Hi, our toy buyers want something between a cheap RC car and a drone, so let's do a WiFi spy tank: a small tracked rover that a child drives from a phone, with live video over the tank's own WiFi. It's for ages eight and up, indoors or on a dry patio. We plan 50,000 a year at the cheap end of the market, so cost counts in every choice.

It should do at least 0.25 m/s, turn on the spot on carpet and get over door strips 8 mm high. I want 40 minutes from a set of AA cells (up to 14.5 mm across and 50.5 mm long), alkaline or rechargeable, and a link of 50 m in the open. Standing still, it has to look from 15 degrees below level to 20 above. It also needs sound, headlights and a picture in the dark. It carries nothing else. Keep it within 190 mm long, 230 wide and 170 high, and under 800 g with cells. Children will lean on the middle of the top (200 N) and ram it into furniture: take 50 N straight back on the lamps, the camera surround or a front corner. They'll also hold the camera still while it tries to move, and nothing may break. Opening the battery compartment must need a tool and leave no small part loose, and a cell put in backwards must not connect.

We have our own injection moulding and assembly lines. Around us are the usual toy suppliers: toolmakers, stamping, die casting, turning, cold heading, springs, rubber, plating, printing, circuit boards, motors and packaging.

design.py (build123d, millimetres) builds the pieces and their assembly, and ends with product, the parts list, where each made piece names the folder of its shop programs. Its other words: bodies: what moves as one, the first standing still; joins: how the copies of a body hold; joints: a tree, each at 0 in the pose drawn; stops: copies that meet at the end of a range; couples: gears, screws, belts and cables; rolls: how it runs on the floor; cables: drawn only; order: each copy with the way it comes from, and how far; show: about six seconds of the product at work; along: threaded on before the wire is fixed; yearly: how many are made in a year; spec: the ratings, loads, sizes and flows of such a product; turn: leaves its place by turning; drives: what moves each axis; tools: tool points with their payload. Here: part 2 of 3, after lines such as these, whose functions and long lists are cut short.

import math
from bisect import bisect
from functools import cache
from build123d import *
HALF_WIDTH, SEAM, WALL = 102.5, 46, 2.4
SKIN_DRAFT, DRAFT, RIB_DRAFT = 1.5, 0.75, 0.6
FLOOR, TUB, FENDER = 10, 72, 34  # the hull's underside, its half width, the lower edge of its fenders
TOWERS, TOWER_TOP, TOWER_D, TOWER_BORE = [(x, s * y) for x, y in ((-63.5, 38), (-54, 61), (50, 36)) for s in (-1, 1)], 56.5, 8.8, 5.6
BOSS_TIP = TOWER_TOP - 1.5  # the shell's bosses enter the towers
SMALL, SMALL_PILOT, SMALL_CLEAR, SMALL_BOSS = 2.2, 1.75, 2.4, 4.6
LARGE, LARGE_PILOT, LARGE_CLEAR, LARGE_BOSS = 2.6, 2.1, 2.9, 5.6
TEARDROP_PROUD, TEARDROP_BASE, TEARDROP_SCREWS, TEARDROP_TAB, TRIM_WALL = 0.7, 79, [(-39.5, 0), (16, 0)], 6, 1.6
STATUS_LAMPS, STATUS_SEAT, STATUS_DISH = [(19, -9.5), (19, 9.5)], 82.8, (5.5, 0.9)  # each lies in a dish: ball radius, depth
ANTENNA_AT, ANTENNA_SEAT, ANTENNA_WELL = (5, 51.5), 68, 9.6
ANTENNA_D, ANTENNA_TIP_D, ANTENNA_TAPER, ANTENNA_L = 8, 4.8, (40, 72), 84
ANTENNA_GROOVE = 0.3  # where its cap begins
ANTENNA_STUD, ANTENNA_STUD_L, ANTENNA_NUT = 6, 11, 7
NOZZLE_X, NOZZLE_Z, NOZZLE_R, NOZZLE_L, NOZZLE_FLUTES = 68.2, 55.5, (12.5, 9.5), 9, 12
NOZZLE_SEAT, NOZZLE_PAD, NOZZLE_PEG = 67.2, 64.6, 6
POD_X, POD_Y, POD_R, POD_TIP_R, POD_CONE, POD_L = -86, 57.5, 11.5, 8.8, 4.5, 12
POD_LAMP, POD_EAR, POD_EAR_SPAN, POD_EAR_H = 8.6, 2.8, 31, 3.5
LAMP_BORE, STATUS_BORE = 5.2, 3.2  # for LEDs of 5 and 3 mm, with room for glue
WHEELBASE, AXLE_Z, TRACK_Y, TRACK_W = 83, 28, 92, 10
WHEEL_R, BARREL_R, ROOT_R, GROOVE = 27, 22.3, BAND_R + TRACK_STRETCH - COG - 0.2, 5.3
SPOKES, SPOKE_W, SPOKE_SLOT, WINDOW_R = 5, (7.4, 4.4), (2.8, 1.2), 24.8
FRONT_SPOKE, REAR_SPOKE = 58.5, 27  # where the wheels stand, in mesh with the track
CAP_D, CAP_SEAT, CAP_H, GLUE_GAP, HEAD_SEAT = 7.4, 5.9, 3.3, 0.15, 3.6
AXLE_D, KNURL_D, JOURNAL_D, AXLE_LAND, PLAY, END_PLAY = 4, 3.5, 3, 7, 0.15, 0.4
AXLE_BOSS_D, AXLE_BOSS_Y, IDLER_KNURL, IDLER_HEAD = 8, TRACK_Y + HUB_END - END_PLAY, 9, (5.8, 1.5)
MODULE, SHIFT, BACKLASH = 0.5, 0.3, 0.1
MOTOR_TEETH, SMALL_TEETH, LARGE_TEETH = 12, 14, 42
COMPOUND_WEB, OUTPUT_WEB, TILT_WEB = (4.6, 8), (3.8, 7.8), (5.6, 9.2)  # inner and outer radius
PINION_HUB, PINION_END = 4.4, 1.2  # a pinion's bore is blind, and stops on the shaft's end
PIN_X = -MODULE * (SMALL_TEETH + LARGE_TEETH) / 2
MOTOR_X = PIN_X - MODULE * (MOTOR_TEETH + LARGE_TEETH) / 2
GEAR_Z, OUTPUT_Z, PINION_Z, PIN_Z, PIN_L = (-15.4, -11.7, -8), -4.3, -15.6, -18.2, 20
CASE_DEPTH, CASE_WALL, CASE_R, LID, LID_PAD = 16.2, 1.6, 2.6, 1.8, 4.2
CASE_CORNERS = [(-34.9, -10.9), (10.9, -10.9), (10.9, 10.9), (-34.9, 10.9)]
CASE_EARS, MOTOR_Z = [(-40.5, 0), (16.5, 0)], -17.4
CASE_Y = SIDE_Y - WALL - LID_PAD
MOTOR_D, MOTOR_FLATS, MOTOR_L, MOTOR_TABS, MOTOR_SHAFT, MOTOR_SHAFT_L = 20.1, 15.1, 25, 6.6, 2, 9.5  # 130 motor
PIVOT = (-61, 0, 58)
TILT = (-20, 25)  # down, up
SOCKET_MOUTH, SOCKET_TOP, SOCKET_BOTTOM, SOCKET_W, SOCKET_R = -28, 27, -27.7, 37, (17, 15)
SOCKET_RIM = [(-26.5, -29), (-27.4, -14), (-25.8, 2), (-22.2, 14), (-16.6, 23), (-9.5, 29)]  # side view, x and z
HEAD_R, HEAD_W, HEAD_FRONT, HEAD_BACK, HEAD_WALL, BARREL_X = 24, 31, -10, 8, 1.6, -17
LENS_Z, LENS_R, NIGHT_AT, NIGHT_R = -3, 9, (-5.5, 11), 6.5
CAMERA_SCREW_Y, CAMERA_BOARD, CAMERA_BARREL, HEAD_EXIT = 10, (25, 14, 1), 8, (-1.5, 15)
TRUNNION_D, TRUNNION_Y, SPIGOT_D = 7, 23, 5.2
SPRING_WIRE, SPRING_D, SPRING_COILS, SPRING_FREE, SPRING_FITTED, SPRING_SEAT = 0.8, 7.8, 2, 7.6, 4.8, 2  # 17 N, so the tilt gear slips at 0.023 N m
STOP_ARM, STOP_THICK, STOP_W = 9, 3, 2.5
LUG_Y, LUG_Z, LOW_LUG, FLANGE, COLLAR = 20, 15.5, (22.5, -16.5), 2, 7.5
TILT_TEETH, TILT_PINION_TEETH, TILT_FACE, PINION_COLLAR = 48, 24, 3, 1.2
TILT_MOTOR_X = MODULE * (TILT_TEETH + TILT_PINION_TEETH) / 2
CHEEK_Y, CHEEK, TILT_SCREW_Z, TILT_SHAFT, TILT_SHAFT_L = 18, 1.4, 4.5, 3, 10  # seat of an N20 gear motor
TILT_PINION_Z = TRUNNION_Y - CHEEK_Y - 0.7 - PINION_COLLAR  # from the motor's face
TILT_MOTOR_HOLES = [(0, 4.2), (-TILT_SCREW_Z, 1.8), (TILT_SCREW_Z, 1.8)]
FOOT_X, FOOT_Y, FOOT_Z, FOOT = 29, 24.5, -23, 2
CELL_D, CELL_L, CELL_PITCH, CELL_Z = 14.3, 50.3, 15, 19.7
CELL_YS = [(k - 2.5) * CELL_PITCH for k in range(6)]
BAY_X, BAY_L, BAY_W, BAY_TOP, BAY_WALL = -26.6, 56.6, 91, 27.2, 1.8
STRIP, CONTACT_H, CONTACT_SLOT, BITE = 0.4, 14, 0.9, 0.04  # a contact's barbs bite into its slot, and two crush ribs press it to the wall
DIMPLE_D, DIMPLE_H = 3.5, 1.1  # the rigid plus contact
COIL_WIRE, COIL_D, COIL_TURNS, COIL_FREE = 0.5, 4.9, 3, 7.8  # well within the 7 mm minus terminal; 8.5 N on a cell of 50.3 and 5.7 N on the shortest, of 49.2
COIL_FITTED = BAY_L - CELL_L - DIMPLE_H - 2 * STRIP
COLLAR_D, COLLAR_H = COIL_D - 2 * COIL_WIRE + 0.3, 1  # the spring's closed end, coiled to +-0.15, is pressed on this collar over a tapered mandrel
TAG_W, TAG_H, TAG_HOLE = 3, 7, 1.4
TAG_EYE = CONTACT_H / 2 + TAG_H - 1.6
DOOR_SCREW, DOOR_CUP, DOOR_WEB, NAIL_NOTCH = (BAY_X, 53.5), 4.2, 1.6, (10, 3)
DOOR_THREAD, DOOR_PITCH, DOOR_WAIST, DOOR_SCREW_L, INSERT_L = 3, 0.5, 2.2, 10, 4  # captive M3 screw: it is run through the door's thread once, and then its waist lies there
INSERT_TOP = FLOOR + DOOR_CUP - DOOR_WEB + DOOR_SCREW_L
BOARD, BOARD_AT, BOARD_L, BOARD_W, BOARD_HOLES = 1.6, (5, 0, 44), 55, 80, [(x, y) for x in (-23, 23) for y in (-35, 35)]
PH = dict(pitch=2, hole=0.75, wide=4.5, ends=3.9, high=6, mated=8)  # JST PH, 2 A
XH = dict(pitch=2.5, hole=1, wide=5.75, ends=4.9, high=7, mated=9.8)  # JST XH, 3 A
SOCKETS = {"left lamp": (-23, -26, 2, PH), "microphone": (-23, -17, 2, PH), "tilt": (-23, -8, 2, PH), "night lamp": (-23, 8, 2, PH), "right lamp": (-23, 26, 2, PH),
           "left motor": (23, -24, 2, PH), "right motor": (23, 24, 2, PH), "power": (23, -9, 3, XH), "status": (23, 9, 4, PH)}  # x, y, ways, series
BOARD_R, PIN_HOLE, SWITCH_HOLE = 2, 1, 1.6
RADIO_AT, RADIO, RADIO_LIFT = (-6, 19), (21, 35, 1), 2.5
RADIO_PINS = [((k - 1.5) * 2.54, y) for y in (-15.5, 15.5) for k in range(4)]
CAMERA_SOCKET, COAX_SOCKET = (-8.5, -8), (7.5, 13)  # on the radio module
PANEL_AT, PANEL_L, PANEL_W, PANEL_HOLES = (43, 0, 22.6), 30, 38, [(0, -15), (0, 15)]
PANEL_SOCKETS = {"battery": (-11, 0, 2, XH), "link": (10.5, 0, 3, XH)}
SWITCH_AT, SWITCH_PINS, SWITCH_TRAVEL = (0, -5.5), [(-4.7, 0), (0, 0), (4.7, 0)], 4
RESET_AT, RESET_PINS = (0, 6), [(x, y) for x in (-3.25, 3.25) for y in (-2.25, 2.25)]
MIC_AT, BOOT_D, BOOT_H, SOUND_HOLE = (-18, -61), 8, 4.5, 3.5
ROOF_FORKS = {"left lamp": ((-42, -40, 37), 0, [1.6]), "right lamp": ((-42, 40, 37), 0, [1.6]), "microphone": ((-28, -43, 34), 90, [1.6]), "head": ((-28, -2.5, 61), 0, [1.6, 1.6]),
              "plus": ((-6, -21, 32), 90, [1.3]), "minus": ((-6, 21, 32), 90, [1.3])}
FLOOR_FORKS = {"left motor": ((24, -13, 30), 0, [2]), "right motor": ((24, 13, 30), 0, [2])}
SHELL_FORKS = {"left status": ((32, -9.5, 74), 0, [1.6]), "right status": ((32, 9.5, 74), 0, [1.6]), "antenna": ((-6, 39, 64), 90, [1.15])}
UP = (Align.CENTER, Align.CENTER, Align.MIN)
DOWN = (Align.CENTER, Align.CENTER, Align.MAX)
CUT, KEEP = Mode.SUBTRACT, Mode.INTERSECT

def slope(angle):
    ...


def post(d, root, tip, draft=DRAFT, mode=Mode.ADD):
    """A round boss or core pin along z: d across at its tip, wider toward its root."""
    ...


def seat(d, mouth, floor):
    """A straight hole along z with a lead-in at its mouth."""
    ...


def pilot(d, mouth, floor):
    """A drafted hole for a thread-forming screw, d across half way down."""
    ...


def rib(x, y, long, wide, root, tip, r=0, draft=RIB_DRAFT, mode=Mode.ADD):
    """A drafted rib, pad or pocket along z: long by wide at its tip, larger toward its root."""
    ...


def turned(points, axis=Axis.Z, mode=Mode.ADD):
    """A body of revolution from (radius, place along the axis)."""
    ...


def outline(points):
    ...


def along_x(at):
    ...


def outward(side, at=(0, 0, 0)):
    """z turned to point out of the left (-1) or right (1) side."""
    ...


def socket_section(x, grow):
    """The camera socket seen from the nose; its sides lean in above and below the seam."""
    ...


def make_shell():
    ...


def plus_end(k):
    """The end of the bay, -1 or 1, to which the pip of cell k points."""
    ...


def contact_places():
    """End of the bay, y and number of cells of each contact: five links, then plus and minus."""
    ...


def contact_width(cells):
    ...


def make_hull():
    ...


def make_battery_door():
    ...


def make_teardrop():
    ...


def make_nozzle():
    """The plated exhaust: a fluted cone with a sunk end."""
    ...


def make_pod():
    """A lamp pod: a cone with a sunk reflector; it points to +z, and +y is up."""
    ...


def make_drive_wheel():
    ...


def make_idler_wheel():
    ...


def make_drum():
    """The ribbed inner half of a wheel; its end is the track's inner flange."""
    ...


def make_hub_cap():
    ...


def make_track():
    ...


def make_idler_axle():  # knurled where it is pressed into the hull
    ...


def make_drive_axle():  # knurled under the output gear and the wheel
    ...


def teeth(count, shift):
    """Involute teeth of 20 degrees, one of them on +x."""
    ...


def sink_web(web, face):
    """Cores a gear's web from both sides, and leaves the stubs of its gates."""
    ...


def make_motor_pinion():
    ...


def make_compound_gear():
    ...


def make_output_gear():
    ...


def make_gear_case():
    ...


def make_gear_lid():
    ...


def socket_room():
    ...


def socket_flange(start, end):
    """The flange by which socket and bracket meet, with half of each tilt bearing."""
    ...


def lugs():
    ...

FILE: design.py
def make_camera_socket():
    with BuildPart() as socket:
        loft([socket_section(x, (x - SOCKET_MOUTH) * slope(RIB_DRAFT)) for x in (SOCKET_MOUTH, 0)], ruled=True)
        with BuildSketch(Plane.XZ):  # the rim follows the snout
            with BuildLine():
                Spline(*SOCKET_RIM)
                Polyline(SOCKET_RIM[-1], (1, SOCKET_RIM[-1][1]), (1, SOCKET_RIM[0][1]), SOCKET_RIM[0])
            make_face()
        extrude(amount=SOCKET_W, both=True, mode=KEEP)
        add(socket_flange(-FLANGE, 0))
        for y, z in lugs():
            tie = abs(y) - LUG_Y + 2  # from the boss to the wall
            with BuildPart(mode=Mode.PRIVATE) as boss:
                rib(0, 0, SMALL_BOSS, SMALL_BOSS + tie, 0, -6.5, SMALL_BOSS / 2 - 0.1)
            with Locations(along_x((0, y - math.copysign(tie / 2, y), z))):
                add(boss.part)
        add(socket_room(), mode=CUT)
        with Locations(*[along_x((0, y, z)) for y, z in lugs()]):
            pilot(SMALL_PILOT, 0, -5.3)
        Cylinder(TRUNNION_D / 2 + 0.1, 60, rotation=(90, 0, 0), mode=CUT)
    return socket.part


def tilt_stops():
    """Two lugs beside the left bearing; the head's arm lies flat on one at each end of the tilt."""
    with BuildPart() as stops:
        with BuildSketch(Plane.XZ.offset(LUG_Y)):
            for angle in TILT:
                side = -math.copysign(1, angle)
                root, tip = (Vector(r, side * (STOP_THICK / 2 + 0.04)).rotate(Axis.Z, -angle) for r in (2, STOP_ARM - 0.5))
                add(outline([(0, root.Y), (root.X, root.Y), (tip.X, tip.Y), (tip.X, tip.Y + side * 2.2), (FLANGE, side * 9.5), (0, side * 9.6)][::int(side)]))
        extrude(amount=10)
        with BuildPart(mode=Mode.PRIVATE) as drafted:
            rib(0, 0, 30, STOP_W + 0.8, -1, STOP_ARM)
        with Locations(along_x((0, 0.45 - TRUNNION_Y - STOP_W / 2, 0))):
            add(drafted.part, mode=KEEP)
    return stops.part


def make_camera_bracket():
    lean, end = slope(RIB_DRAFT), FOOT_X + 4
    with BuildPart() as bracket:
        loft([socket_section(x, 0.3 - x * lean) for x in (0, COLLAR)], ruled=True)
        add([socket_flange(0, FLANGE), tilt_stops()])
        for s in (-1, 1):
            with Locations((FLANGE / 2, s * 21, FOOT_Z + 3)):
                Box(FLANGE, 17, 7)
            with BuildPart(mode=Mode.PRIVATE) as web:  # ties the collar to the foot
                rib(0, 0, 2.8, 9, 0, COLLAR + 1)
            with Locations(along_x((0, s * (CHEEK_Y - 3.6), FOOT_Z + 1.2))):
                add(web.part)
            sections = []
            for x in (FLANGE, end):  # an angle: foot and cheek
                foot, cheek, top = (FOOT_X - x) * lean, (TILT_MOTOR_X - x) * lean, (8 if s > 0 else -8) - x * lean
                corners = [(CHEEK_Y - cheek, FOOT_Z - foot), (FOOT_Y + 4.5 + foot, FOOT_Z - foot), (FOOT_Y + 4.5 + foot, FOOT_Z + FOOT + foot),
                           (CHEEK_Y + CHEEK + cheek, FOOT_Z + FOOT + foot), (CHEEK_Y + CHEEK + cheek, top), (CHEEK_Y - cheek, top)]
                sections.append(Plane.YZ.offset(x) * outline([(s * y, z) for y, z in corners][::s]).face())
            loft(sections, ruled=True)
            with Locations((end, s * FOOT_Y, FOOT_Z)):
                with BuildPart(mode=Mode.PRIVATE) as slot:
                    with BuildSketch():
                        SlotCenterToCenter(2 * (end - FOOT_X), SMALL_CLEAR)
                    extrude(amount=FOOT + 1, both=True)
                add(slot.part, mode=CUT)
        loft([socket_section(x, x * slope(RIB_DRAFT) - 1.9) for x in (-1, COLLAR + 1)], ruled=True, mode=CUT)
        with Locations(*[along_x((0, y, z)) for y, z in lugs()]):
            post(SMALL_CLEAR, 0, FLANGE, 0, CUT)
        Cylinder(TRUNNION_D / 2 + 0.1, 60, rotation=(90, 0, 0), mode=CUT)
        for z, d in TILT_MOTOR_HOLES:
            with Locations(outward(1, (TILT_MOTOR_X, 0, z))):
                post(d, CHEEK_Y - 1, CHEEK_Y + 3, 0, CUT)
    return bracket.part


def head_body(depth, start, end):
    """The head is a ball about the tilt axis, flat at front and back."""
    r, half = HEAD_R - depth, HEAD_W / 2 - depth
    with BuildPart() as body:
        with BuildSketch(Plane.YZ) as profile:
            add(outline([(-half, 0), (half, 0), (half - r * slope(4), r), (r * slope(4) - half, r)]))
            fillet(profile.vertices().group_by(Axis.Y)[-1], 14 - depth)
        revolve(axis=Axis.Y)
        with Locations(((start + end) / 2, 0, 0)):
            Box(end - start, 60, 60, mode=KEEP)
    return body.part


def camera_screws(x=0):
    return [along_x((x, s * CAMERA_SCREW_Y, LENS_Z)) for s in (-1, 1)]


def make_head_front():
    face, board, bore = HEAD_FRONT + HEAD_WALL, -CAMERA_BOARD[2] / 2, CAMERA_BARREL / 2 + 0.15
    with BuildPart() as lens_room:
        turned([(0, BARREL_X - 1), (LENS_R - 1.2, BARREL_X - 1), (LENS_R - 1.2, BARREL_X), (bore, BARREL_X + 3.5), (bore + 0.07, face + 1), (0, face + 1)])
        turned([(bore + 1.3, face + 1), (bore + 1.4, BARREL_X + 4.5), (LENS_R - 1.8, BARREL_X + 2.8), (LENS_R - 1.6, face + 1)])
    with BuildPart() as night_room:
        turned([(0, BARREL_X - 1), (NIGHT_R - 1.2, BARREL_X - 1), (NIGHT_R - 1.2, BARREL_X), (LAMP_BORE / 2 - 0.02, BARREL_X + 3.5), (LAMP_BORE / 2 + 0.05, face + 1), (0, face + 1)])
        turned([(3.7, face + 1), (3.8, BARREL_X + 3.8), (NIGHT_R - 1.4, BARREL_X + 3.8), (NIGHT_R - 1.3, face + 1)])
    with BuildPart() as head:
        add(head_body(0, HEAD_FRONT, 0))
        for at, r in (((0, LENS_Z), LENS_R), (NIGHT_AT, NIGHT_R)):
            with Locations(along_x((0, *at))):
                post(2 * r, face, BARREL_X, 1.5)
        add(head_body(HEAD_WALL, face, 1), mode=CUT)
        for at, room in (((0, LENS_Z), lens_room), (NIGHT_AT, night_room)):
            with Locations(along_x((0, *at))):
                add(room.part, mode=CUT)
        with Locations(*camera_screws()):
            post(SMALL_BOSS - 0.2, face - 0.5, board)
            pilot(SMALL_PILOT, board, face)
        Cylinder(TRUNNION_D / 2 + 0.15, 60, rotation=(90, 0, 0), mode=CUT)
    return head.part


def make_head_back():
    back, board, inner = HEAD_BACK - HEAD_WALL, CAMERA_BOARD[2] / 2, HEAD_W / 2 - HEAD_WALL + 0.2
    end, r, left = TRUNNION_Y + SPRING_SEAT + SPRING_FITTED, TRUNNION_D / 2, TRUNNION_Y + STOP_W + 0.5
    with BuildPart() as head:
        add(head_body(0, 0, HEAD_BACK))
        add(head_body(HEAD_WALL, -1, back), mode=CUT)
        turned([(0, inner), (r, inner), (r, TRUNNION_Y), (SPIGOT_D / 2, TRUNNION_Y), (SPIGOT_D / 2, end - 0.3), (SPIGOT_D / 2 - 0.3, end), (0, end)], Axis.Y)
        turned([(0, -inner), (r, -inner), (r, 0.3 - left), (r - 0.3, -left), (0, -left)], Axis.Y)
        with BuildPart(mode=Mode.PRIVATE) as arm:  # works between the bracket's two stops
            rib(0, 0, STOP_THICK, STOP_W, 0, STOP_ARM)
        with Locations(along_x((0, -TRUNNION_Y - STOP_W / 2, 0))):
            add(arm.part)
        with Locations(outward(1)):
            pilot(LARGE_PILOT, end, inner + 1.6)
        with Locations(outward(-1)):
            post(3.4, left, inner + 1.6, mode=CUT)
        with Locations(*camera_screws()):
            post(SMALL_BOSS + 0.4, back + 0.5, board)
            post(SMALL_CLEAR, HEAD_BACK, board, mode=CUT)
        with BuildSketch(Plane.YZ.offset(back - 1)):
            with Locations(HEAD_EXIT):
                SlotOverall(13, 5)
        extrude(amount=4, mode=CUT)
    return head.part


def make_tilt_gear():  # slips on the trunnion when the head is blocked
    with BuildPart() as gear:
        extrude(teeth(TILT_TEETH, 0), TILT_FACE, dir=(0, 0, 1))
        sink_web(TILT_WEB, TILT_FACE)
        post(SPRING_D + 0.4, TILT_FACE, SPRING_SEAT, mode=CUT)
        seat(SPIGOT_D + PLAY, SPRING_SEAT, 0)
    return gear.part


def make_tilt_pinion():  # it slips on by hand, so the motor's gears take no pressing force
    top, deep = PINION_COLLAR + TILT_FACE + 1, TILT_SHAFT_L - TILT_PINION_Z
    with BuildPart() as pinion:
        extrude(teeth(TILT_PINION_TEETH, 0), top, dir=(0, 0, 1))
        post(MODULE * TILT_PINION_TEETH + 3, 0, PINION_COLLAR)  # runs behind the tilt gear, so the pinion can't walk off
        post(5.4, top, deep + PINION_END)
        turned([(2.8, top), (2.9, 1.6), (4.1, 1.6), (4.2, top)], mode=CUT)
        with BuildSketch():  # the N20's D shaft
            Circle(TILT_SHAFT / 2 + 0.02)
            with Locations((0, 1.02)):
                Rectangle(3, 1, align=(Align.CENTER, Align.MIN), mode=CUT)
        extrude(amount=deep, mode=CUT)
        post(1.8, 0, 1, 45, CUT)  # lead-in, over the flat too
    return pinion.part


def make_clutch_spring():
    return make_ring(SPRING_D - 2 * SPRING_WIRE, SPRING_D, SPRING_FITTED)


# ---- Battery contacts: x across and y up from the cells' axes, z toward the cells
def contact_corners(cells):
    """One edge of a contact, with the barb that bites into its slot. A link fits either way up."""
    half, high = contact_width(cells) / 2, CONTACT_H / 2
    crest = half + high * slope(RIB_DRAFT) + BITE
    edge = [(half - 0.6, -high), (half - 0.1, 1 - high), (half - 0.1, -1.5), (crest, -0.7), (crest, 0.7), (half - 0.1, 1.5), (half - 0.1, high - 1), (half - 0.6, high)]
    return edge + [(TAG_W / 2, high), (TAG_W / 2, high + TAG_H)] * (cells == 1)


def contact_poles(poles):
    return [((k - (len(poles) - 1) / 2) * CELL_PITCH, pole) for k, pole in enumerate(poles)]


def contact(poles):
    """A plate with a dimple for each plus pole and a collar for the spring of each minus pole; a single one has a solder tag."""
    edge = contact_corners(len(poles))
    with BuildPart() as plate:
        with BuildSketch():
            add(outline([*edge, *((-x, y) for x, y in edge[::-1])]))
            if len(poles) == 1:
                with Locations((0, TAG_EYE)):
                    Circle(TAG_HOLE / 2, mode=CUT)
        extrude(amount=STRIP)
        for x, pole in contact_poles(poles):
            with Locations((x, 0)):
                if pole == "+":
                    post(DIMPLE_D, STRIP, STRIP + DIMPLE_H, 45)
                    post(DIMPLE_D, 0, DIMPLE_H, 45, CUT)
                else:
                    post(COLLAR_D, STRIP, STRIP + COLLAR_H, 0)
                    post(COLLAR_D - STRIP, 0, STRIP + COLLAR_H, 0, CUT)
    return plate.part


def make_link_contact():
    return contact("-+")


def make_end_contact():
    return contact("+")


def make_minus_contact():
    return contact("-")


def make_cell_spring():
    return make_ring(COIL_D - 2 * COIL_WIRE, COIL_D, COIL_FITTED)


# ---- Boards
def socket_pins(x, y, ways, series):
    return [(x, y + (k - (ways - 1) / 2) * series["pitch"]) for k in range(ways)]


def socket_holes(sockets):
    return [(socket_pins(*row), row[-1]["hole"]) for row in sockets.values()]


def socket_name(kind, ways, series):
    return f"{kind} {ways}-way" if series is PH else f"Power {kind.lower()} {ways}-way"


def bare_board(long, wide, holes):
    with BuildPart() as board:
        with BuildSketch():
            RectangleRounded(long, wide, BOARD_R)
            for places, d in holes:
                with Locations(*places):
                    Circle(d / 2, mode=CUT)
        extrude(amount=BOARD)
    return board.part


def shifted(points, by):
    return [tuple(a + b for a, b in zip(p, by)) for p in points]


def make_main_board():
    return bare_board(BOARD_L, BOARD_W, [(BOARD_HOLES, SMALL_CLEAR), (shifted(RADIO_PINS, RADIO_AT), PIN_HOLE), *socket_holes(SOCKETS)])


def make_switch_board():
    return bare_board(PANEL_L, PANEL_W, [(PANEL_HOLES, SMALL_CLEAR), (shifted(SWITCH_PINS, SWITCH_AT), SWITCH_HOLE), (shifted(RESET_PINS, RESET_AT), PIN_HOLE), *socket_holes(PANEL_SOCKETS)])


# ---- Bought parts
def make_screw(d, long, head=None, high=None):
    """Pan head with a cross recess; pointed if it forms its own thread."""
    point = (0.19, d / 2 - 0.19) if head else (0.8 * d, 0.1 * d)
    head, high = head or round(1.9 * d, 1), high or 0.83 * d
    with BuildPart() as screw:
        turned([(0, -long), (point[1], -long), (d / 2, point[0] - long), (d / 2, 0), (head / 2, 0), (head / 2, high), (0, high)])
        fillet(screw.edges().group_by(Axis.Z)[-1], 0.4 * high)
        with Locations((0, 0, high)):
            Box(0.55 * head, 0.2 * d, high, mode=CUT)
            Box(0.2 * d, 0.55 * head, high, mode=CUT)
    return screw.part


def make_door_screw():
    """A pan head screw with a waist between head and thread."""
    start = INSERT_L - DOOR_SCREW_L
    with BuildPart() as screw:
        add(make_screw(DOOR_THREAD, DOOR_SCREW_L, 5.6, 2.4))
        turned([(DOOR_WAIST / 2, 0), (DOOR_THREAD, 0), (DOOR_THREAD, start), (DOOR_WAIST / 2, start)], mode=CUT)
    return screw.part


def make_ring(bore, d, thick):
    with BuildPart() as ring:
        turned([(bore / 2, 0), (d / 2, 0), (d / 2, thick), (bore / 2, thick)])
    return ring.part


def make_insert():
    with BuildPart() as insert:
        post(DOOR_THREAD + 1, -INSERT_L, 0, 0)
        post(DOOR_THREAD, -INSERT_L, 0, 0, CUT)
    return insert.part


def make_nut():
    with BuildPart() as nut:
        with BuildSketch():
            RegularPolygon(5, 6, major_radius=False)
            Circle(ANTENNA_STUD / 2, mode=CUT)
        extrude(amount=ANTENNA_NUT - 1.8)
        turned([(ANTENNA_STUD / 2, 1), (4.7, 1), (4.7, ANTENNA_NUT - 0.7), (4, ANTENNA_NUT), (ANTENNA_STUD / 2, ANTENNA_NUT)])  # collar with the nylon ring
    return nut.part


def make_gear_pin():
    with BuildPart() as pin:
        Cylinder(JOURNAL_D / 2, PIN_L, align=UP)
        chamfer(pin.edges().filter_by(GeomType.CIRCLE), 0.3)
    return pin.part


def make_antenna():
    with BuildPart() as antenna:
        turned([(0, -ANTENNA_STUD_L), (ANTENNA_STUD / 2, -ANTENNA_STUD_L), (ANTENNA_STUD / 2, 0), (ANTENNA_D / 2, 0), (ANTENNA_D / 2, ANTENNA_TAPER[0]), (ANTENNA_TIP_D / 2 + 0.1, ANTENNA_TAPER[1]),
                (ANTENNA_TIP_D / 2, ANTENNA_L), (0, ANTENNA_L)])
        fillet(antenna.edges().group_by(Axis.Z)[-1], 2)
        r, z = ANTENNA_TIP_D / 2 - ANTENNA_GROOVE, ANTENNA_TAPER[1]
        turned([(r, z), (r + 1, z), (r + 1, z + 2 * ANTENNA_GROOVE), (r, z + 2 * ANTENNA_GROOVE)], mode=CUT)
    return antenna.part


def make_led(d):
    with BuildPart() as led:
        post(d, 1, 8.6 if d == 5 else 5.2, 0)
        fillet(led.edges().group_by(Axis.Z)[-1], d / 2 - 0.1)
        post(d + 0.8, 0, 1, 0)
        with GridLocations(2.5, 1, 2, 1):
            Box(0.5, 0.5, 4, align=DOWN)
    return led.part


def make_cell():
    with BuildPart() as cell:
        post(CELL_D, 0, CELL_L - 1.2, 0)
        chamfer(cell.edges().filter_by(GeomType.CIRCLE), 0.4)
        post(5.1, CELL_L - 1.2, CELL_L, 0)
    return cell.part


def make_drive_motor():
    with BuildPart() as motor:
        for less, top, long in ((0, 0, MOTOR_L - 5), (1, 5 - MOTOR_L, 5)):  # can and end cap
            with BuildSketch(Plane.XY.offset(top)):
                Circle((MOTOR_D - less) / 2)
                Rectangle(MOTOR_D + 1, MOTOR_FLATS - less, mode=KEEP)
            extrude(amount=-long)
        fillet(motor.faces().sort_by(Axis.Z)[-1].edges(), 0.9)
        post(6.1, 0, 1.6, 0)
        post(MOTOR_SHAFT + 0.04, -2.6, 1.6, 0, CUT)
        post(6.1, -MOTOR_L, -MOTOR_L - 1.5, 0)
        with Locations((-MOTOR_TABS, 0, -MOTOR_L), (MOTOR_TABS, 0, -MOTOR_L)):
            Box(0.4, 2, 3, align=DOWN)
    return motor.part


def make_drive_motor_shaft():
    with BuildPart() as shaft:
        post(MOTOR_SHAFT, -2.5, MOTOR_SHAFT_L, 0)
        chamfer(shaft.edges().group_by(Axis.Z)[-1], 0.2)
    return shaft.part


def make_capacitor():
    """A ceramic disc whose leads reach the motor's two terminals."""
    with BuildPart() as capacitor:
        post(5, -0.4, -2.6, 0)
        fillet(capacitor.edges().filter_by(GeomType.CIRCLE), 0.8)
        with Locations((0, 0, -1.1)):
            Cylinder(0.25, 2 * MOTOR_TABS - 0.4, rotation=(0, 90, 0))
    return capacitor.part


def make_tilt_motor():
    with BuildPart() as motor:
        Box(12, 10, 1.5, align=DOWN)
        with Locations((0, 0, -8)):
            Box(12, 10, 1, align=DOWN)
        with Locations((4.9, -3.9), (-4.9, 3.9)):
            post(2, -0.5, -8.5, 0)
        with Locations((-1.8, -1.8)):
            post(5.8, -8.2, -5, 0)
        post(4, 0, 0.8, 0)
        post(TILT_SHAFT + 0.06, -2, 2, 0, CUT)
        with Locations((-TILT_SCREW_Z, 0), (TILT_SCREW_Z, 0)):
            post(1.6, -2, 0, 0, CUT)
        with BuildSketch(Plane.XY.offset(-9)):
            Circle(6)
            Rectangle(13, 10, mode=KEEP)
        extrude(amount=-15)
        post(5, -24, -25, 0)
        with Locations((-4, 0, -24), (4, 0, -24)):
            Box(0.4, 1.8, 3, align=DOWN)
    return motor.part


def make_tilt_motor_shaft():
    with BuildPart() as shaft:
        post(TILT_SHAFT, -4.5, TILT_SHAFT_L, 0)
        chamfer(shaft.edges().group_by(Axis.Z)[-1], 0.2)
        with Locations((0, 1, 1)):
            Box(3, 3, 10, align=(Align.CENTER, Align.MIN, Align.MIN), mode=CUT)
        post(7, -4.5, -1.7, 0)  # the last gear
    return shaft.part


def make_camera_module():
    """Sensor board, lens holder, M7 lens and socket; it looks along +z."""
    wide, high, thick = CAMERA_BOARD
    with BuildPart() as camera:
        Box(wide, high, thick)
        Box(10, 10, 5, align=UP)
        post(CAMERA_BARREL, 5, 13.5, 0)
        post(3, 13.5, 12.8, 55, CUT)
        with Locations((0, 4, 0)):
            Box(8, 3, 3, align=DOWN)
        with Locations((-CAMERA_SCREW_Y, 0), (CAMERA_SCREW_Y, 0)):
            post(SMALL_CLEAR, -1, 1, 0, CUT)
    return camera.part


def make_radio_module():
    """Video encoder and WiFi radio under a can, on two pin headers, with a camera socket and a U.FL socket."""
    top = RADIO_LIFT + RADIO[2]
    with BuildPart() as radio:
        with Locations((0, 0, RADIO_LIFT)):
            Box(*RADIO, align=UP)
        with Locations((1.5, -1, top)):
            Box(15, 22, 2.6, align=UP)
        with Locations((*CAMERA_SOCKET, top)):
            Box(3.4, 8, 3.2, align=UP)
        with Locations((*CAMERA_SOCKET, top + 0.8)):
            Box(2.2, 6.4, 3, align=UP, mode=CUT)
            Box(2, 1.2, 3, align=(Align.MAX, Align.CENTER, Align.MIN), mode=CUT)  # keyway
        with Locations(COAX_SOCKET):
            post(2, top, top + 1.3, 0)
        with Locations(*RADIO_PINS):
            Box(2.54, 2.5, RADIO_LIFT, align=UP)
            Box(0.64, 0.64, 3, align=DOWN)
    return radio.part


def make_camera_plug():
    with BuildPart() as plug:
        Box(2.24, 6.4, 4, align=UP)
        Box(1.6, 1, 4, align=(Align.MAX, Align.CENTER, Align.MIN))  # key
    return plug.part


def make_antenna_plug():
    """U.FL: a cup, and the crimp of its lead along x."""
    with BuildPart() as plug:
        post(2.9, 0, 2.1, 0)
        with Locations((2.5, 0, 1.2)):
            Box(3, 1.8, 1.6)
        post(1.96, 0, 1.1, 0, CUT)
    return plug.part


def make_socket(ways, series):
    """JST header; its pins run along y."""
    long, wide, high = (ways - 1) * series["pitch"] + series["ends"], series["wide"], series["high"]
    with BuildPart() as socket:
        with Locations((0.55, 0)):
            Box(wide, long, high, align=UP)
        with Locations((0.55, 0, 1.5)):
            Box(wide - 1, long - 1, high, align=UP, mode=CUT)
        with Locations((0.75 - wide / 2, 0, 2.5)):
            Box(1, 1.2, high, align=UP, mode=CUT)  # keyway
        with Locations(*socket_pins(0, 0, ways, series)):
            Box(0.5, 0.5, 3.4, align=DOWN)
    return socket.part


def make_plug(ways, series):
    long, wide, top = (ways - 1) * series["pitch"] + series["ends"] - 0.1, series["wide"], series["mated"]
    with BuildPart() as plug:
        with Locations((0.55, 0, 1.5)):
            Box(wide - 0.96, long - 0.9, top - 1.5, align=UP)
        with Locations((0.55, 0, top)):
            Box(wide, long, 1.2, align=DOWN)
        with Locations((0.85 - wide / 2, 0, 3)):
            Box(0.6, 1, top - 4, align=UP)  # key
    return plug.part


def make_switch_body():
    with BuildPart() as body:
        Box(12.7, 6.9, 8, align=UP)
        with Locations((0, 0, 8)):
            Box(4.2 + SWITCH_TRAVEL, 3.2, 2, mode=CUT)
        with Locations(*SWITCH_PINS):
            Box(1.2, 0.4, 3.2, align=DOWN)
    return body.part


def make_switch_lever():
    with BuildPart() as lever:
        with Locations((SWITCH_TRAVEL / 2, 0, 7.05)):  # switched on
            Box(4, 3, 4.95, align=UP)
    return lever.part


def make_reset_body():
    with BuildPart() as body:
        Box(6, 6, 3.5, align=UP)
        post(3.7, 2.2, 3.5, 0, CUT)
        with Locations(*[(x, y, 1.3) for x, y in RESET_PINS]):
            Box(0.6, 0.7, 4.8, align=DOWN)
    return body.part


def make_reset_button():
    with BuildPart() as button:
        post(3.5, 2.7, 9.5, 0)
    return button.part


def make_microphone():
    with BuildPart() as microphone:
        post(6, 0, 2.7, 0)
        with GridLocations(2.2, 1, 2, 1):
            post(1.3, 0, -0.2, 0)
    return microphone.part


def make_microphone_boot():
    with BuildPart() as boot:
        turned([(2, 0), (BOOT_D / 2, 0), (BOOT_D / 2, BOOT_H), (2.9, BOOT_H), (2.9, 1), (2, 1)])
    return boot.part


# ---- Places; the left side comes first
SIDES = (-1, 1)
TOP = Location((0, 0, 0), (180, 0, 0))  # turns a part over
drives = [outward(s, (WHEELBASE / 2, s * CASE_Y, AXLE_Z)) for s in SIDES]
rear_wheels = [outward(s, (WHEELBASE / 2, s * TRACK_Y, AXLE_Z)) * Rot(0, 0, -s * REAR_SPOKE) for s in SIDES]
front_wheels = [outward(s, (-WHEELBASE / 2, s * TRACK_Y, AXLE_Z)) * Rot(0, 0, -s * FRONT_SPOKE) for s in SIDES]
motors = [d * Pos(MOTOR_X, 0, MOTOR_Z) * Rot(0, 0, 90) for d in drives]
pivot = Location(PIVOT)
clutch = pivot * outward(1) * Pos(0, 0, TRUNNION_Y)
tilt_motor = pivot * outward(1, (TILT_MOTOR_X, CHEEK_Y, 0)) * Rot(0, 0, 90)
forward = lambda at: Plane(origin=at, x_dir=(0, -1, 0), z_dir=(-1, 0, 0)).location  # z to the nose, y up
pods = [forward((POD_X, s * POD_Y, SEAM)) for s in SIDES]
on_bay_wall = lambda end, y, across: Plane(origin=(BAY_X + end * BAY_L / 2, y, CELL_Z), x_dir=(0, across, 0), z_dir=(-end, 0, 0)).location  # z to the cells
contacts = [on_bay_wall(end, y, 1 if cells == 2 else -end) for end, y, cells in contact_places()]
cells = [Location((BAY_X, y, CELL_Z), (0, 0, 180 * k)) * along_x((BAY_L / 2 - STRIP - DIMPLE_H - CELL_L, 0, 0)) * Rot(0, 0, 90) for k, y in enumerate(CELL_YS)]
board_top, panel_top = Location(BOARD_AT) * Pos(0, 0, BOARD), Location(PANEL_AT) * Pos(0, 0, BOARD)
headers = {name: (top * Pos(x, y), *kind) for top, table in ((board_top, SOCKETS), (panel_top, PANEL_SOCKETS)) for name, (x, y, *kind) in table.items()}
headers_of = lambda *wanted: [place for place, *kind in headers.values() if tuple(kind) == wanted]
radio_top = board_top * Pos(*RADIO_AT, RADIO_LIFT + RADIO[2])
camera_plug, antenna_plug = radio_top * Pos(*CAMERA_SOCKET, 0.8), radio_top * Pos(*COAX_SOCKET, 0.2)
switch, reset = (Location(PANEL_AT) * Pos(*at) * TOP for at in (SWITCH_AT, RESET_AT))

if __name__ == "__main__":
    drive_wheel, idler_wheel, drum, hub_cap, track = make_drive_wheel(), make_idler_wheel(), make_drum(), make_hub_cap(), make_track()
    gear_case, gear_lid, compound_gear, output_gear, motor_pinion = make_gear_case(), make_gear_lid(), make_compound_gear(), make_output_gear(), make_motor_pinion()
    drive_axle, idler_axle, gear_pin, pod, link_contact = make_drive_axle(), make_idler_axle(), make_gear_pin(), make_pod(), make_link_contact()
    drive_motor, motor_shaft, capacitor, cell, led_5, led_3 = make_drive_motor(), make_drive_motor_shaft(), make_capacitor(), make_cell(), make_led(5), make_led(3)
    small_screw, head_screw, short_screw, long_screw = make_screw(SMALL, 6.5), make_screw(SMALL, 14), make_screw(LARGE, 8), make_screw(LARGE, 12)
    shell_screw, motor_screw = make_screw(LARGE, 10), make_screw(1.6, 3, 3.2, 1.3)
    cell_spring, socket_2, plug_2, socket_3, plug_3 = make_cell_spring(), make_socket(2, PH), make_plug(2, PH), make_socket(3, XH), make_plug(3, XH)
    assembly = Compound(children=[
        Location() * make_hull(),  # Hull-1
        Location() * make_shell(),  # Shell-1
        Location() * make_teardrop(),  # Teardrop-1
        Location((0, 0, FLOOR)) * make_battery_door(),  # Battery door-1
        along_x((NOZZLE_X, 0, NOZZLE_Z)) * make_nozzle(),  # Nozzle-1
        Location((*ANTENNA_AT, ANTENNA_SEAT)) * make_antenna(),  # Antenna-1
        Location((*ANTENNA_AT, ANTENNA_SEAT - WALL)) * TOP * make_nut(),  # Antenna nut-1
        *[Location((x, y, STATUS_SEAT - 1)) * led_3 for x, y in STATUS_LAMPS],  # Status lamp
        *[p * pod for p in pods],  # Pod
        *[p * Pos(0, 0, -POD_LAMP - 1) * led_5 for p in pods],  # Head lamp
        *[p * drive_wheel for p in rear_wheels],  # Drive wheel
        *[p * idler_wheel for p in front_wheels],  # Idler wheel
        *[p * Pos(0, 0, -GROOVE) * Rot(0, 0, -s * 180 / SPOKES) * drum for p, s in zip(rear_wheels + front_wheels, SIDES * 2)],  # Drum
        *[p * Pos(0, 0, CAP_SEAT + GLUE_GAP) * hub_cap for p in rear_wheels + front_wheels],  # Hub cap
        *[outward(s, (0, s * TRACK_Y, AXLE_Z)) * track for s in SIDES],  # Track
        *[outward(s, (-WHEELBASE / 2, s * AXLE_BOSS_Y, AXLE_Z)) * idler_axle for s in SIDES],  # Idler axle
        *[d * gear_case for d in drives],  # Gear case
        *[d * gear_lid for d in drives],  # Gear lid
        *[d * drive_axle for d in drives],  # Drive axle
        *[d * Pos(PIN_X, 0, PIN_Z) * gear_pin for d in drives],  # Gear pin
        *[d * Pos(x, 0, z) * Rot(0, 0, turn) * compound_gear for d in drives for x, z, turn in zip((PIN_X, 0, PIN_X), GEAR_Z, (0, 180 / SMALL_TEETH, 0))],  # Compound gear
        *[d * Pos(0, 0, OUTPUT_Z) * Rot(0, 0, 180 / LARGE_TEETH) * output_gear for d in drives],  # Output gear
        *[d * Pos(MOTOR_X, 0, PINION_Z) * Rot(0, 0, 180 / MOTOR_TEETH) * motor_pinion for d in drives],  # Motor pinion
        *[m * drive_motor for m in motors],  # Drive motor
        *[m * motor_shaft for m in motors],  # Drive motor shaft
        *[m * Pos(0, 0, -MOTOR_L - 1.2) * capacitor for m in motors],  # Motor capacitor
        *[d * Pos(x, y, LID) * small_screw for d in drives for x, y in CASE_CORNERS[::2]],  # Lid screw
        *[d * Pos(x, y, LID_PAD + WALL) * long_screw for d in drives for x, y in CASE_EARS],  # Drive screw
        pivot * make_camera_socket(),  # Camera socket-1
        pivot * make_camera_bracket(),  # Camera bracket-1
        pivot * make_head_front(),  # Head front-1
        pivot * make_head_back(),  # Head back-1
        pivot * forward((0, 0, LENS_Z)) * make_camera_module(),  # Camera module-1
        pivot * forward((HEAD_FRONT + HEAD_WALL + 1, *NIGHT_AT)) * led_5,  # Night lamp-1
        *[pivot * p * head_screw for p in camera_screws(HEAD_BACK)],  # Head screw
        *[pivot * along_x((FLANGE, y, z)) * small_screw for y, z in lugs()],  # Flange screw
        *[pivot * Pos(FOOT_X, s * FOOT_Y, FOOT_Z + FOOT) * small_screw for s in SIDES],  # Foot screw
        clutch * make_tilt_gear(),  # Tilt gear-1
        clutch * Pos(0, 0, SPRING_SEAT) * make_clutch_spring(),  # Clutch spring-1
        clutch * Pos(0, 0, SPRING_SEAT + SPRING_FITTED) * make_ring(3.2, 9, 0.8),  # Clutch washer-1
        clutch * Pos(0, 0, SPRING_SEAT + SPRING_FITTED + 0.8) * short_screw,  # Clutch screw-1
        tilt_motor * make_tilt_motor(),  # Tilt motor-1
        tilt_motor * Rot(0, 0, 180 / TILT_PINION_TEETH) * make_tilt_motor_shaft(),  # Tilt motor shaft-1
        tilt_motor * Pos(0, 0, TILT_PINION_Z) * Rot(0, 0, 180 / TILT_PINION_TEETH) * make_tilt_pinion(),  # Tilt pinion-1
        *[tilt_motor * Pos(s * TILT_SCREW_Z, 0, CHEEK) * motor_screw for s in SIDES],  # Tilt motor screw

        *[p * link_contact for p in contacts[:5]],  # Link contact
        contacts[5] * make_end_contact(),  # End contact-1
        contacts[6] * make_minus_contact(),  # Minus contact-1
        *[on_bay_wall(-plus_end(k), y, 1) * Pos(0, 0, STRIP) * cell_spring for k, y in enumerate(CELL_YS)],  # Cell spring
        *[p * cell for p in cells],  # Cell
        Location((*DOOR_SCREW, FLOOR + DOOR_CUP - DOOR_WEB)) * TOP * make_door_screw(),  # Door screw-1
        Location((*DOOR_SCREW, INSERT_TOP)) * make_insert(),  # Door insert-1
        Location(BOARD_AT) * make_main_board(),  # Main board-1
        board_top * Pos(*RADIO_AT) * make_radio_module(),  # Radio module-1
        Location(PANEL_AT) * make_switch_board(),  # Switch board-1
        switch * make_switch_body(),  # Power switch-1
        switch * make_switch_lever(),  # Power switch lever-1
        reset * make_reset_body(),  # Reset switch-1
        reset * make_reset_button(),  # Reset button-1
        *[p * socket_2 for p in headers_of(2, PH)],  # Socket 2-way
        *[p * plug_2 for p in headers_of(2, PH)],  # Plug 2-way
        headers["status"][0] * make_socket(4, PH),  # Socket 4-way-1
        headers["status"][0] * make_plug(4, PH),  # Plug 4-way-1
        headers["battery"][0] * make_socket(2, XH),  # Power socket 2-way-1
        headers["battery"][0] * make_plug(2, XH),  # Power plug 2-way-1
        *[p * socket_3 for p in headers_of(3, XH)],  # Power socket 3-way
        *[p * plug_3 for p in headers_of(3, XH)],  # Power plug 3-way
        camera_plug * make_camera_plug(),  # Camera plug-1
        antenna_plug * make_antenna_plug(),  # Antenna plug-1
        *[top * Pos(x, y) * small_screw for top, holes in ((board_top, BOARD_HOLES), (panel_top, PANEL_HOLES)) for x, y in holes],  # Board screw
        Location((*MIC_AT, FLOOR + WALL)) * make_microphone_boot(),  # Microphone boot-1
        Location((*MIC_AT, FLOOR + WALL + 3.7)) * TOP * make_microphone(),  # Microphone-1
        *[Location((x, y, TEARDROP_BASE)) * TOP * small_screw for x, y in TEARDROP_SCREWS],  # Teardrop screw
        along_x((NOZZLE_PAD, 0, NOZZLE_Z)) * TOP * short_screw,  # Nozzle screw-1
        *[Location((x, y, BOSS_TIP - WALL)) * TOP * shell_screw for x, y in TOWERS],  # Shell screw
    ])


# ---- The product
def made(folder, material, finish):
    return {"folder": folder, "material": material, "finish": finish}


def bought(name, material, finish, grams, **more):
    return {"bought": name, "material": material, "finish": finish, "grams": grams, **more}


def copies(name, *numbers):
    return [f"{name}-{k}" for k in numbers]


def put(names, way, travel, **more):
    return {"put": [names] if isinstance(names, str) else names, "from": way, "travel": travel, **more}


def point(place, at=(0, 0, 0)):
    return tuple((place * Pos(*at)).position)


def cable(d, colour, points, on_head=0):
    """A lead through these points, the first few of which tilt with the head."""
    points = [Vector(p) for p in points]
    steps = [b - a for a, b in zip(points, points[1:])]
    ways = [way.normalized() for way in (steps[0], *(a / a.length ** 2 + b / b.length ** 2 for a, b in zip(steps, steps[1:])), steps[-1])]
    return {"d": d, "finish": f"{colour} plastic", "through": [["head" if k < on_head else "hull", list(p), list(w)] for k, (p, w) in enumerate(zip(points, ways))]}


def plug_lead(name, k):
    """The last stretch of a lead, down into its plug."""
    place, ways, series = headers[name]
    return [point(place, (0.55, socket_pins(0, 0, ways, series)[k][1], series["mated"] + z)) for z in (2, 0)]


def in_fork(name, way, d, across=0):
    """The stretch of a lead of that diameter through a fork's slot."""
    at = Vector({**ROOF_FORKS, **FLOOR_FORKS, **SHELL_FORKS}[name][0]) + Vector(0, across, (d / 2 + 0.1) * (-1 if name in SHELL_FORKS else 1))
    return [at + Vector(way) * k for k in (-2.5, 0, 2.5)]


def pair(d, starts, route, name, apart=(0, 1, 0), pins=(0, 1), on_head=0):
    """A red and a black lead side by side, from two terminals to a plug."""
    return [cable(d, colour, [*start, *(Vector(p) + Vector(apart) * (s * d / 2) for p in route), *plug_lead(name, k)], on_head)
            for s, start, k, colour in zip(SIDES, starts, pins, ("red", "black"))]


def lamp_leads(place):
    return sorted([point(place, (x, 0, z)) for z in (-4, -6)] for x in (-1.25, 1.25))


ABOVE, BELOW, BEHIND, AHEAD, RIGHT, LEFT = [0, 0, 1], [0, 0, -1], [1, 0, 0], [-1, 0, 0], [0, 1, 0], [0, -1, 0]
# Rails: VBAT 9 V (7.2 V rechargeable), 0.5 A running and 2.3 A for a moment with both motors stalled, from six AA cells through the 1.5 A resettable fuse, the slide switch,
#   which cuts all drives, and a diode; 22 AWG and the 3 A plugs "battery", "link" and "power". 5 V 1 A from the AP63205, which has a diode and 470 uF of its own
#   and so rides through a break of about 5 ms; 3.3 V 50 mA from the AMS1117 on 5 V.
# Track motors: DRV8847 U4, with a thermal pad, on VBAT, pulsed down to 6 V and chopped at 1 A each; plugs "left motor" and "right motor". The controller reads both shunts
#   and the bridge's fault line, and stops a motor that has drawn over 0.6 A for 0.5 s; should it fail to, the motor's own 0.35 A resettable fuse opens within seconds.
#   What they feed back when they slow down or are pushed can't pass the diode; a suppressor takes it, and holds VBAT under 16 V.
# Tilt motor: DRV8847 U5 on 5 V, at 60% duty; plug "tilt". There are no brakes or encoders: the bridges short the motors, and the tilt's clutch slips at its stops.
# Head lamps and night lamp: transistors on 5 V; plugs "left lamp", "right lamp", "night lamp". Power and link lamps: 5 V and a transistor; plug "status".
# Microphone: plug "microphone", to the radio module. Camera and antenna: their own plugs, on the radio module. Reset button: plugs "link" and "power".
# Forks grip the leads and keep them off the seam. The head's leads have their slack on the left, away from the tilt's gears. The shell's two leads reach their sockets
#   while it is swung upright on the hull's tail, and their slack then lies over the main board.
cables = [
    *(cable(1.3, colour, [point(p, (0, TAG_EYE, z)) for z in (STRIP, 1.5)] + [(-4.5, s * 35, 32.3), *in_fork(name, (0, -s, 0), 1.3), (-3, s * 11, 34), (8, s * 4, 37), (20, s * 1.25, 40), (28, s * 1.25, 40.5), *plug_lead("battery", k)])
      for k, (s, p, name, colour) in enumerate(zip(SIDES, contacts[5:], ("plus", "minus"), ("red", "black")))),
    *(cable(1.3, colour, [*plug_lead("link", k)[::-1], (52, y - 4, 47), (43, y - 9, 61), (33, y - 9, 63), *plug_lead("power", k)])
      for k, (y, colour) in enumerate(zip((-2.5, 0, 2.5), ("red", "black", "yellow")))),
    *(lead for s, m, name in zip(SIDES, motors, ("left motor", "right motor")) for lead in pair(
        1, [[point(m, (x, 0, -MOTOR_L - z)) for z in (3, 4.5)] for x in (-MOTOR_TABS, MOTOR_TABS)], [*in_fork(name, BEHIND, 1), (34, s * 17, 39), (40, s * 23, 50), (33.5, s * 24, 59.5)], name)),
    *(lead for s, p, name in zip(SIDES, pods, ("left lamp", "right lamp")) for lead in pair(
        0.8, lamp_leads(p * Pos(0, 0, -POD_LAMP - 1)), [(-64, s * 53, 44), (-54, s * 43, 39), *in_fork(name, BEHIND, 0.8), (-31, s * 37, 44), (-25, s * 29, 58)], name)),
    *pair(0.8, [[(MIC_AT[0] + x, MIC_AT[1], FLOOR + WALL + z) for z in (3.9, 8)] for x in (-1.1, 1.1)],
          [(-22, -57, 30), *in_fork("microphone", RIGHT, 0.8), (-27, -32, 41), (-26, -21, 55), (-21, -17, 60)], "microphone", (1, 0, 0)),
    *pair(0.8, [[point(tilt_motor, (x, 0, -z)) for z in (27, 29)] for x in (-4, 4)], [(-37, -16, 58), (-28, -13, 59), (-21, -9, 60)], "tilt", (0, 0, 1)),
    *pair(0.8, lamp_leads(pivot * forward((HEAD_FRONT + HEAD_WALL + 1, *NIGHT_AT))),
          [(-53, -4.5, 73), (-48, -11, 73), (-43, -19, 70), (-37, -16, 65), *in_fork("head", BEHIND, 0.8, -2.5), (-19, -3, 66), (-17.5, 5, 63)], "night lamp", on_head=3),
    *(lead for k, (name, (x, y)) in enumerate(zip(("left status", "right status"), STATUS_LAMPS)) for lead in pair(
        0.8, lamp_leads(Location((x, y, STATUS_SEAT - 1))),
        [(24, y, 73), *in_fork(name, BEHIND, 0.8), *shifted([(46, y / 2 + 3, 71), (56, 12, 63), (53, 22, 54), (44, 17, 54), (34, 8, 61)], (0, 2.2 * k, 0))], "status", pins=(2 * k, 2 * k + 1))),
    cable(1.6, "grey", [(-59.3, 2, 60.5), (-59, 2, 66), (-53, 2, 73), (-47, -8, 77), (-43, -13, 69), (-41, -11, 65), *in_fork("head", BEHIND, 1.6, 2.5), (-17, 2, 64), (-12, 8, 63),
                        *(point(camera_plug, (0, 0, z)) for z in (7, 4))], 3),
    cable(1.13, "black", [*(point(antenna_plug, (x, 0, 1.2)) for x in (4, 6)), (18, 31, 55), (17, 25, 60), (16, 8, 62), (11, -9, 64), (0, -8, 66), (-5, 10, 66), (-6, 28, 64), *in_fork("antenna", RIGHT, 1.13),
                          (-8, 47, 58), (-8, 47, 53), (1, 49, 49), (*ANTENNA_AT, 54.5), (*ANTENNA_AT, ANTENNA_SEAT - ANTENNA_STUD_L)]),
]

WHITE, BLACK, YELLOW, NATURAL = "#f4f4f2 plastic", "#151517 plastic", "#f5d000 plastic", "#ece8da plastic"
DRIVE_MOTOR, TILT_MOTOR = "small brushed DC motor 130, 6 V, 12500 rpm, knurled shaft", "micro metal gear motor N20, 3 V, 15 rpm"
POWER_SWITCH, RESET_SWITCH = "slide switch SPDT 3 A, 12.7 x 6.9, 4 mm travel, lever 4", "tactile switch 6 x 6 x 9.5, through-hole, 1.6 N"
bodies, joints, couples, joins, drive_steps, wheel_steps = {"hull": ["Hull-1"]}, [], [], [], [], []
for n, (s, side) in enumerate(zip(SIDES, ("left", "right")), 1):
    out, (first, second, third) = [0, s, 0], copies("Compound gear", 3 * n - 2, 3 * n - 1, 3 * n)
    # The second gear runs loose on the drive axle; its hinge is on the hull
    for name, x, members in (("drive", 0, [f"Drive wheel-{n}", f"Drum-{n}", f"Hub cap-{n}", f"Drive axle-{n}", f"Output gear-{n}"]),
                             ("idler", -WHEELBASE, [f"Idler wheel-{n}", f"Drum-{n + 2}", f"Hub cap-{n + 2}"]),
                             ("third gear", PIN_X, [third]), ("second gear", 0, [second]), ("first gear", PIN_X, [first]),
                             ("rotor", MOTOR_X, [f"Drive motor shaft-{n}", f"Motor pinion-{n}"])):
        bodies[f"{side} {name}"] = members
        joints.append({"name": f"{side} {name}", "type": "hinge", "on": "hull", "moves": f"{side} {name}", "axis": LEFT,
                       "at": [WHEELBASE / 2 + x, s * (TRACK_Y if name in ("drive", "idler") else CASE_Y + GEAR_Z[1]), AXLE_Z]})
    train = [("drive", f"Output gear-{n}", 0), ("third gear", third, SMALL_TEETH), ("second gear", second, SMALL_TEETH), ("first gear", first, SMALL_TEETH), ("rotor", f"Motor pinion-{n}", MOTOR_TEETH)]
    couples += [{"follows": f"{side} {b}", "drive": f"{side} {a}", "ratio": -LARGE_TEETH / count, "between": [small, large]} for (a, large, _), (b, small, count) in zip(train, train[1:])]
    couples.append({"follows": f"{side} idler", "drive": f"{side} drive", "between": [f"Idler wheel-{n}", f"Drive wheel-{n}"], "belt": f"Track-{n}"})
    joins += [[f"{a}-{n}", f"{b}-{n}", how] for a, b, how in (
        ("Drive wheel", "Drive axle", "press"), ("Output gear", "Drive axle", "press"), ("Motor pinion", "Drive motor shaft", "press"), ("Drum", "Drive wheel", "glue"),
        ("Hub cap", "Drive wheel", "glue"), ("Motor capacitor", "Drive motor", "solder"), ("Head lamp", "Pod", "glue"))]
    joins += [[f"Drum-{n + 2}", f"Idler wheel-{n}", "glue"], [f"Hub cap-{n + 2}", f"Idler wheel-{n}", "glue"], [f"Idler axle-{n}", "Hull-1", "press"], [f"Status lamp-{n}", "Shell-1", "glue"]]
    drive_steps += [
        {"group": f"{side} motor", "steps": [{"put": [f"Drive motor-{n}", f"Drive motor shaft-{n}"]}, put(f"Motor pinion-{n}", out, 10), put(f"Motor capacitor-{n}", [0, -s, 0], 5)]},
        {"group": f"{side} axle", "steps": [{"put": [f"Drive axle-{n}"]}, put(f"Output gear-{n}", [0, -s, 0], 22)]},
        {"group": f"{side} gearbox", "steps": [
            {"put": [f"Gear case-{n}"]}, put(f"@{side} motor", out, 48), put(f"Gear pin-{n}", out, 20), put(first, out, 20), put(second, out, 16), put(third, out, 12),
            put(f"@{side} axle", out, 24), put(f"Gear lid-{n}", out, 50), put(copies("Lid screw", 2 * n - 1, 2 * n), out, 8)]},
        put(f"@{side} gearbox", ABOVE, 50), put(copies("Drive screw", 2 * n - 1, 2 * n), out, 14)]
    wheel_steps += [
        {"group": f"{side} track", "steps": [{"put": [f"Track-{n}"]}, put([f"Drive wheel-{n}", f"Idler wheel-{n}"], out, 20), put(copies("Drum", n, n + 2), [0, -s, 0], 10)]},
        put(f"@{side} track", out, 32), put(f"Idler axle-{n}", out, 32), put(copies("Hub cap", n, n + 2), out, 5)]
bodies["head"] = ["Head front-1", "Head back-1", "Camera module-1", "Night lamp-1", "Head screw-1", "Head screw-2", "Tilt gear-1", "Clutch spring-1", "Clutch washer-1", "Clutch screw-1"]
bodies["tilt pinion"], bodies["power switch"], bodies["reset"] = ["Tilt motor shaft-1", "Tilt pinion-1"], ["Power switch lever-1"], ["Reset button-1"]
joints += [{"name": "tilt", "type": "hinge", "on": "hull", "moves": "head", "at": list(PIVOT), "axis": RIGHT, "range": list(TILT)},
           {"name": "tilt pinion", "type": "hinge", "on": "hull", "moves": "tilt pinion", "at": list(point(tilt_motor)), "axis": RIGHT},
           {"name": "power switch", "type": "slide", "on": "hull", "moves": "power switch", "at": list(point(switch, (0, 0, 8))), "axis": BEHIND, "range": [-SWITCH_TRAVEL, 0]},
           {"name": "reset", "type": "slide", "on": "hull", "moves": "reset", "at": list(point(reset, (0, 0, 9.5))), "axis": ABOVE, "range": [0, 0.25]}]
couples.append({"follows": "tilt pinion", "drive": "tilt", "ratio": -TILT_TEETH / TILT_PINION_TEETH, "between": ["Tilt pinion-1", "Tilt gear-1"]})
main_sockets, panel_sockets = [*copies("Socket 2-way", *range(1, 8)), "Socket 4-way-1", "Power socket 3-way-1"], ["Power socket 2-way-1", "Power socket 3-way-2"]
all_contacts = [*copies("Link contact", *range(1, 6)), "End contact-1", "Minus contact-1"]
sprung_contacts = {name: f"Cell spring-{k}" for k, name in enumerate(all_contacts[:5] + all_contacts[6:], 1)}
plugged = lambda names: [name.replace("Socket", "Plug").replace("socket", "plug") for name in names]
joins += [["Night lamp-1", "Head front-1", "glue"], ["Microphone boot-1", "Hull-1", "press"], ["Microphone-1", "Microphone boot-1", "press"],
          *([name, "Hull-1", "press"] for name in all_contacts), *([spring, name, "press"] for name, spring in sprung_contacts.items()),
          *([name, "Main board-1", "solder"] for name in (*main_sockets, "Radio module-1")),
          *([name, "Switch board-1", "solder"] for name in (*panel_sockets, "Power switch-1", "Reset switch-1")),
          *([plug, "Radio module-1", "press"] for plug in ("Camera plug-1", "Antenna plug-1")),
          *([plug, name, "press"] for name, plug in zip(main_sockets + panel_sockets, plugged(main_sockets + panel_sockets)))]  # the plugs have a friction lock

product = {
    "name": "WiFi camera spy tank",
    "yearly": 50000,
    "pieces": {
        "Hull": made("hull", "ABS", WHITE), "Shell": made("shell", "ABS", WHITE), "Battery door": made("battery_door", "ABS", WHITE),
        "Teardrop": made("teardrop", "ABS", YELLOW), "Nozzle": made("nozzle", "ABS", "chrome"), "Pod": made("pod", "ABS", BLACK),
        "Drive wheel": made("drive_wheel", "ABS", BLACK), "Idler wheel": made("idler_wheel", "ABS", BLACK), "Drum": made("drum", "ABS", BLACK),
        "Hub cap": made("hub_cap", "ABS", YELLOW), "Track": made("track", "rubber NR", "black rubber"),
        "Idler axle": made("idler_axle", "cold-heading steel C10C", "zinc steel"), "Drive axle": made("drive_axle", "cold-heading steel C10C", "zinc steel"),
        "Gear case": made("gear_case", "acetal (POM)", BLACK), "Gear lid": made("gear_lid", "acetal (POM)", BLACK),
        "Compound gear": made("compound_gear", "acetal (POM)", NATURAL), "Output gear": made("output_gear", "acetal (POM)", NATURAL), "Motor pinion": made("motor_pinion", "acetal (POM)", NATURAL),
        "Camera socket": made("camera_socket", "ABS", BLACK), "Camera bracket": made("camera_bracket", "ABS", BLACK),
        "Head front": made("head_front", "ABS", BLACK), "Head back": made("head_back", "ABS", BLACK),
        "Tilt gear": made("tilt_gear", "acetal (POM)", NATURAL), "Tilt pinion": made("tilt_pinion", "acetal (POM)", NATURAL), "Clutch spring": made("clutch_spring", "spring steel", "steel"),
        **{f"{name} contact": made(f"{name.lower()}_contact", "steel DC01", "nickel") for name in ("Link", "End", "Minus")}, "Cell spring": made("cell_spring", "spring steel", "nickel"),
        "Main board": made("main_board", "FR4", "green"), "Switch board": made("switch_board", "FR4", "green"),
        "Drive motor": bought(DRIVE_MOTOR, "steel", "zinc steel", 16.6), "Drive motor shaft": bought(DRIVE_MOTOR, "steel", "steel", 0.27),
        "Motor capacitor": bought("ceramic disc capacitor 100 nF 50 V", "ceramic", "#c8702a plastic", 0.2),
        "Tilt motor": bought(TILT_MOTOR, "steel", "zinc steel", 8.5, threads=[{"male": False, "d": 1.6, "pitch": 0.35, "from": [s * TILT_SCREW_Z, 0, 0], "to": [s * TILT_SCREW_Z, 0, -1.5]} for s in SIDES]),
        "Tilt motor shaft": bought(TILT_MOTOR, "steel", "steel", 1.5),
        "Antenna": bought("2.4 GHz whip antenna, 84 mm, M6 stud, with coaxial lead", "TPE", BLACK, 7, threads=[{"male": True, "d": ANTENNA_STUD, "pitch": 1, "from": [0, 0, 0], "to": [0, 0, -ANTENNA_STUD_L]}]),
        "Camera module": bought("camera module 640 x 480, M7 lens, 3.3 V 0.2 W", "glass epoxy board", "black plastic", 3),
        "Radio module": bought("WiFi video module 35 x 21, 5 V 0.8 W", "glass epoxy board", "tin", 5),
        "Head lamp": bought("LED 5 mm white, 3.1 V 20 mA", "epoxy", "clear", 0.3), "Night lamp": bought("LED 5 mm infrared 850 nm, 1.5 V 50 mA", "epoxy", "clear", 0.3),
        "Status lamp": bought("LED 3 mm green, 2.1 V 5 mA", "epoxy", "clear", 0.15),
        "Microphone": bought("electret microphone 6 mm, 2 V 0.5 mA", "aluminium", "aluminium", 0.25),
        "Microphone boot": bought("rubber boot for a 6 mm microphone", "silicone", "black rubber", 0.15),
        "Power switch": bought(POWER_SWITCH, "zinc steel", "zinc steel", 1.54), "Power switch lever": bought(POWER_SWITCH, "pom", "black plastic", 0.3),
        "Reset switch": bought(RESET_SWITCH, "pa6", "black plastic", 0.25), "Reset button": bought(RESET_SWITCH, "pom", "grey plastic", 0.09),
        **{socket_name(name, ways, series): bought(f"JST {label} {kind}, {ways} ways, {amps} A", "PA6", NATURAL, grams * ways) for name, kind in (("Socket", "header"), ("Plug", "crimp housing"))
           for series, label, amps, grams, sizes in ((PH, "PH", 2, 0.06, (2, 4)), (XH, "XH", 3, 0.12, (2, 3))) for ways in sizes},
        "Camera plug": bought("crimp housing, 1.25 mm pitch, 4 ways, 1 A", "PA6", NATURAL, 0.06), "Antenna plug": bought("U.FL plug for a 1.13 mm coaxial lead", "brass", "brass", 0.06),
        "Door screw": bought("captive pan head screw M3x10 with a waist, cross recess", "steel", "zinc steel", 0.75,
                             threads=[{"male": True, "d": DOOR_THREAD, "pitch": DOOR_PITCH, "from": [0, 0, INSERT_L - DOOR_SCREW_L], "to": [0, 0, -DOOR_SCREW_L]}]),
        "Door insert": {"bought": "INSERT M3x4"},
        "Cell": {"bought": "CELL AA", "grams": 23}, "Gear pin": {"bought": "ISO2338 3x20"}, "Antenna nut": {"bought": "ISO7040 M6"},
        "Clutch washer": bought("large or penny washer ISO7093 M3, 9 x 0.8, zinc steel", "steel", "zinc steel", 0.35), "Tilt motor screw": {"bought": "ISO7045 M1.6x3"},  # with a locking patch
        **{f"{name} screw": {"bought": "TAPPING 2.2x6.5"} for name in ("Lid", "Flange", "Foot", "Board", "Teardrop")},
        **{f"{name} screw": {"bought": "TAPPING 2.6x8"} for name in ("Clutch", "Nozzle")},
        "Head screw": {"bought": "TAPPING 2.2x14"}, "Shell screw": {"bought": "TAPPING 2.6x10"}, "Drive screw": {"bought": "TAPPING 2.6x12"},
    },
    "bodies": bodies, "joints": joints, "couples": couples, "joins": joins, "cables": cables,
    "stops": [{"joint": "tilt", "at": angle, "between": ["Head back-1", "Camera bracket-1"]} for angle in TILT],
    "drives": [  # at 6 V: 0.7 and 3.6 mN m at the motor, through four stages of 92% each; the tilt motor stalls at 0.25 N m, far above the slip of its clutch, which limits the tilt
        *({"joint": f"{side} drive", "by": [f"Drive motor-{n}", f"Drive motor shaft-{n}"], "rated": 0.047, "peak": 0.24, "speed": 640} for n, side in ((1, "left"), (2, "right"))),
        {"joint": "tilt", "by": ["Tilt motor-1", "Tilt motor shaft-1"], "rated": 0.02, "peak": 0.03, "speed": 30}],
    "tools": [{"on": "Camera module-1", "at": [PIVOT[0] + BARREL_X, 0, PIVOT[2] + LENS_Z], "payload_kg": 0}],
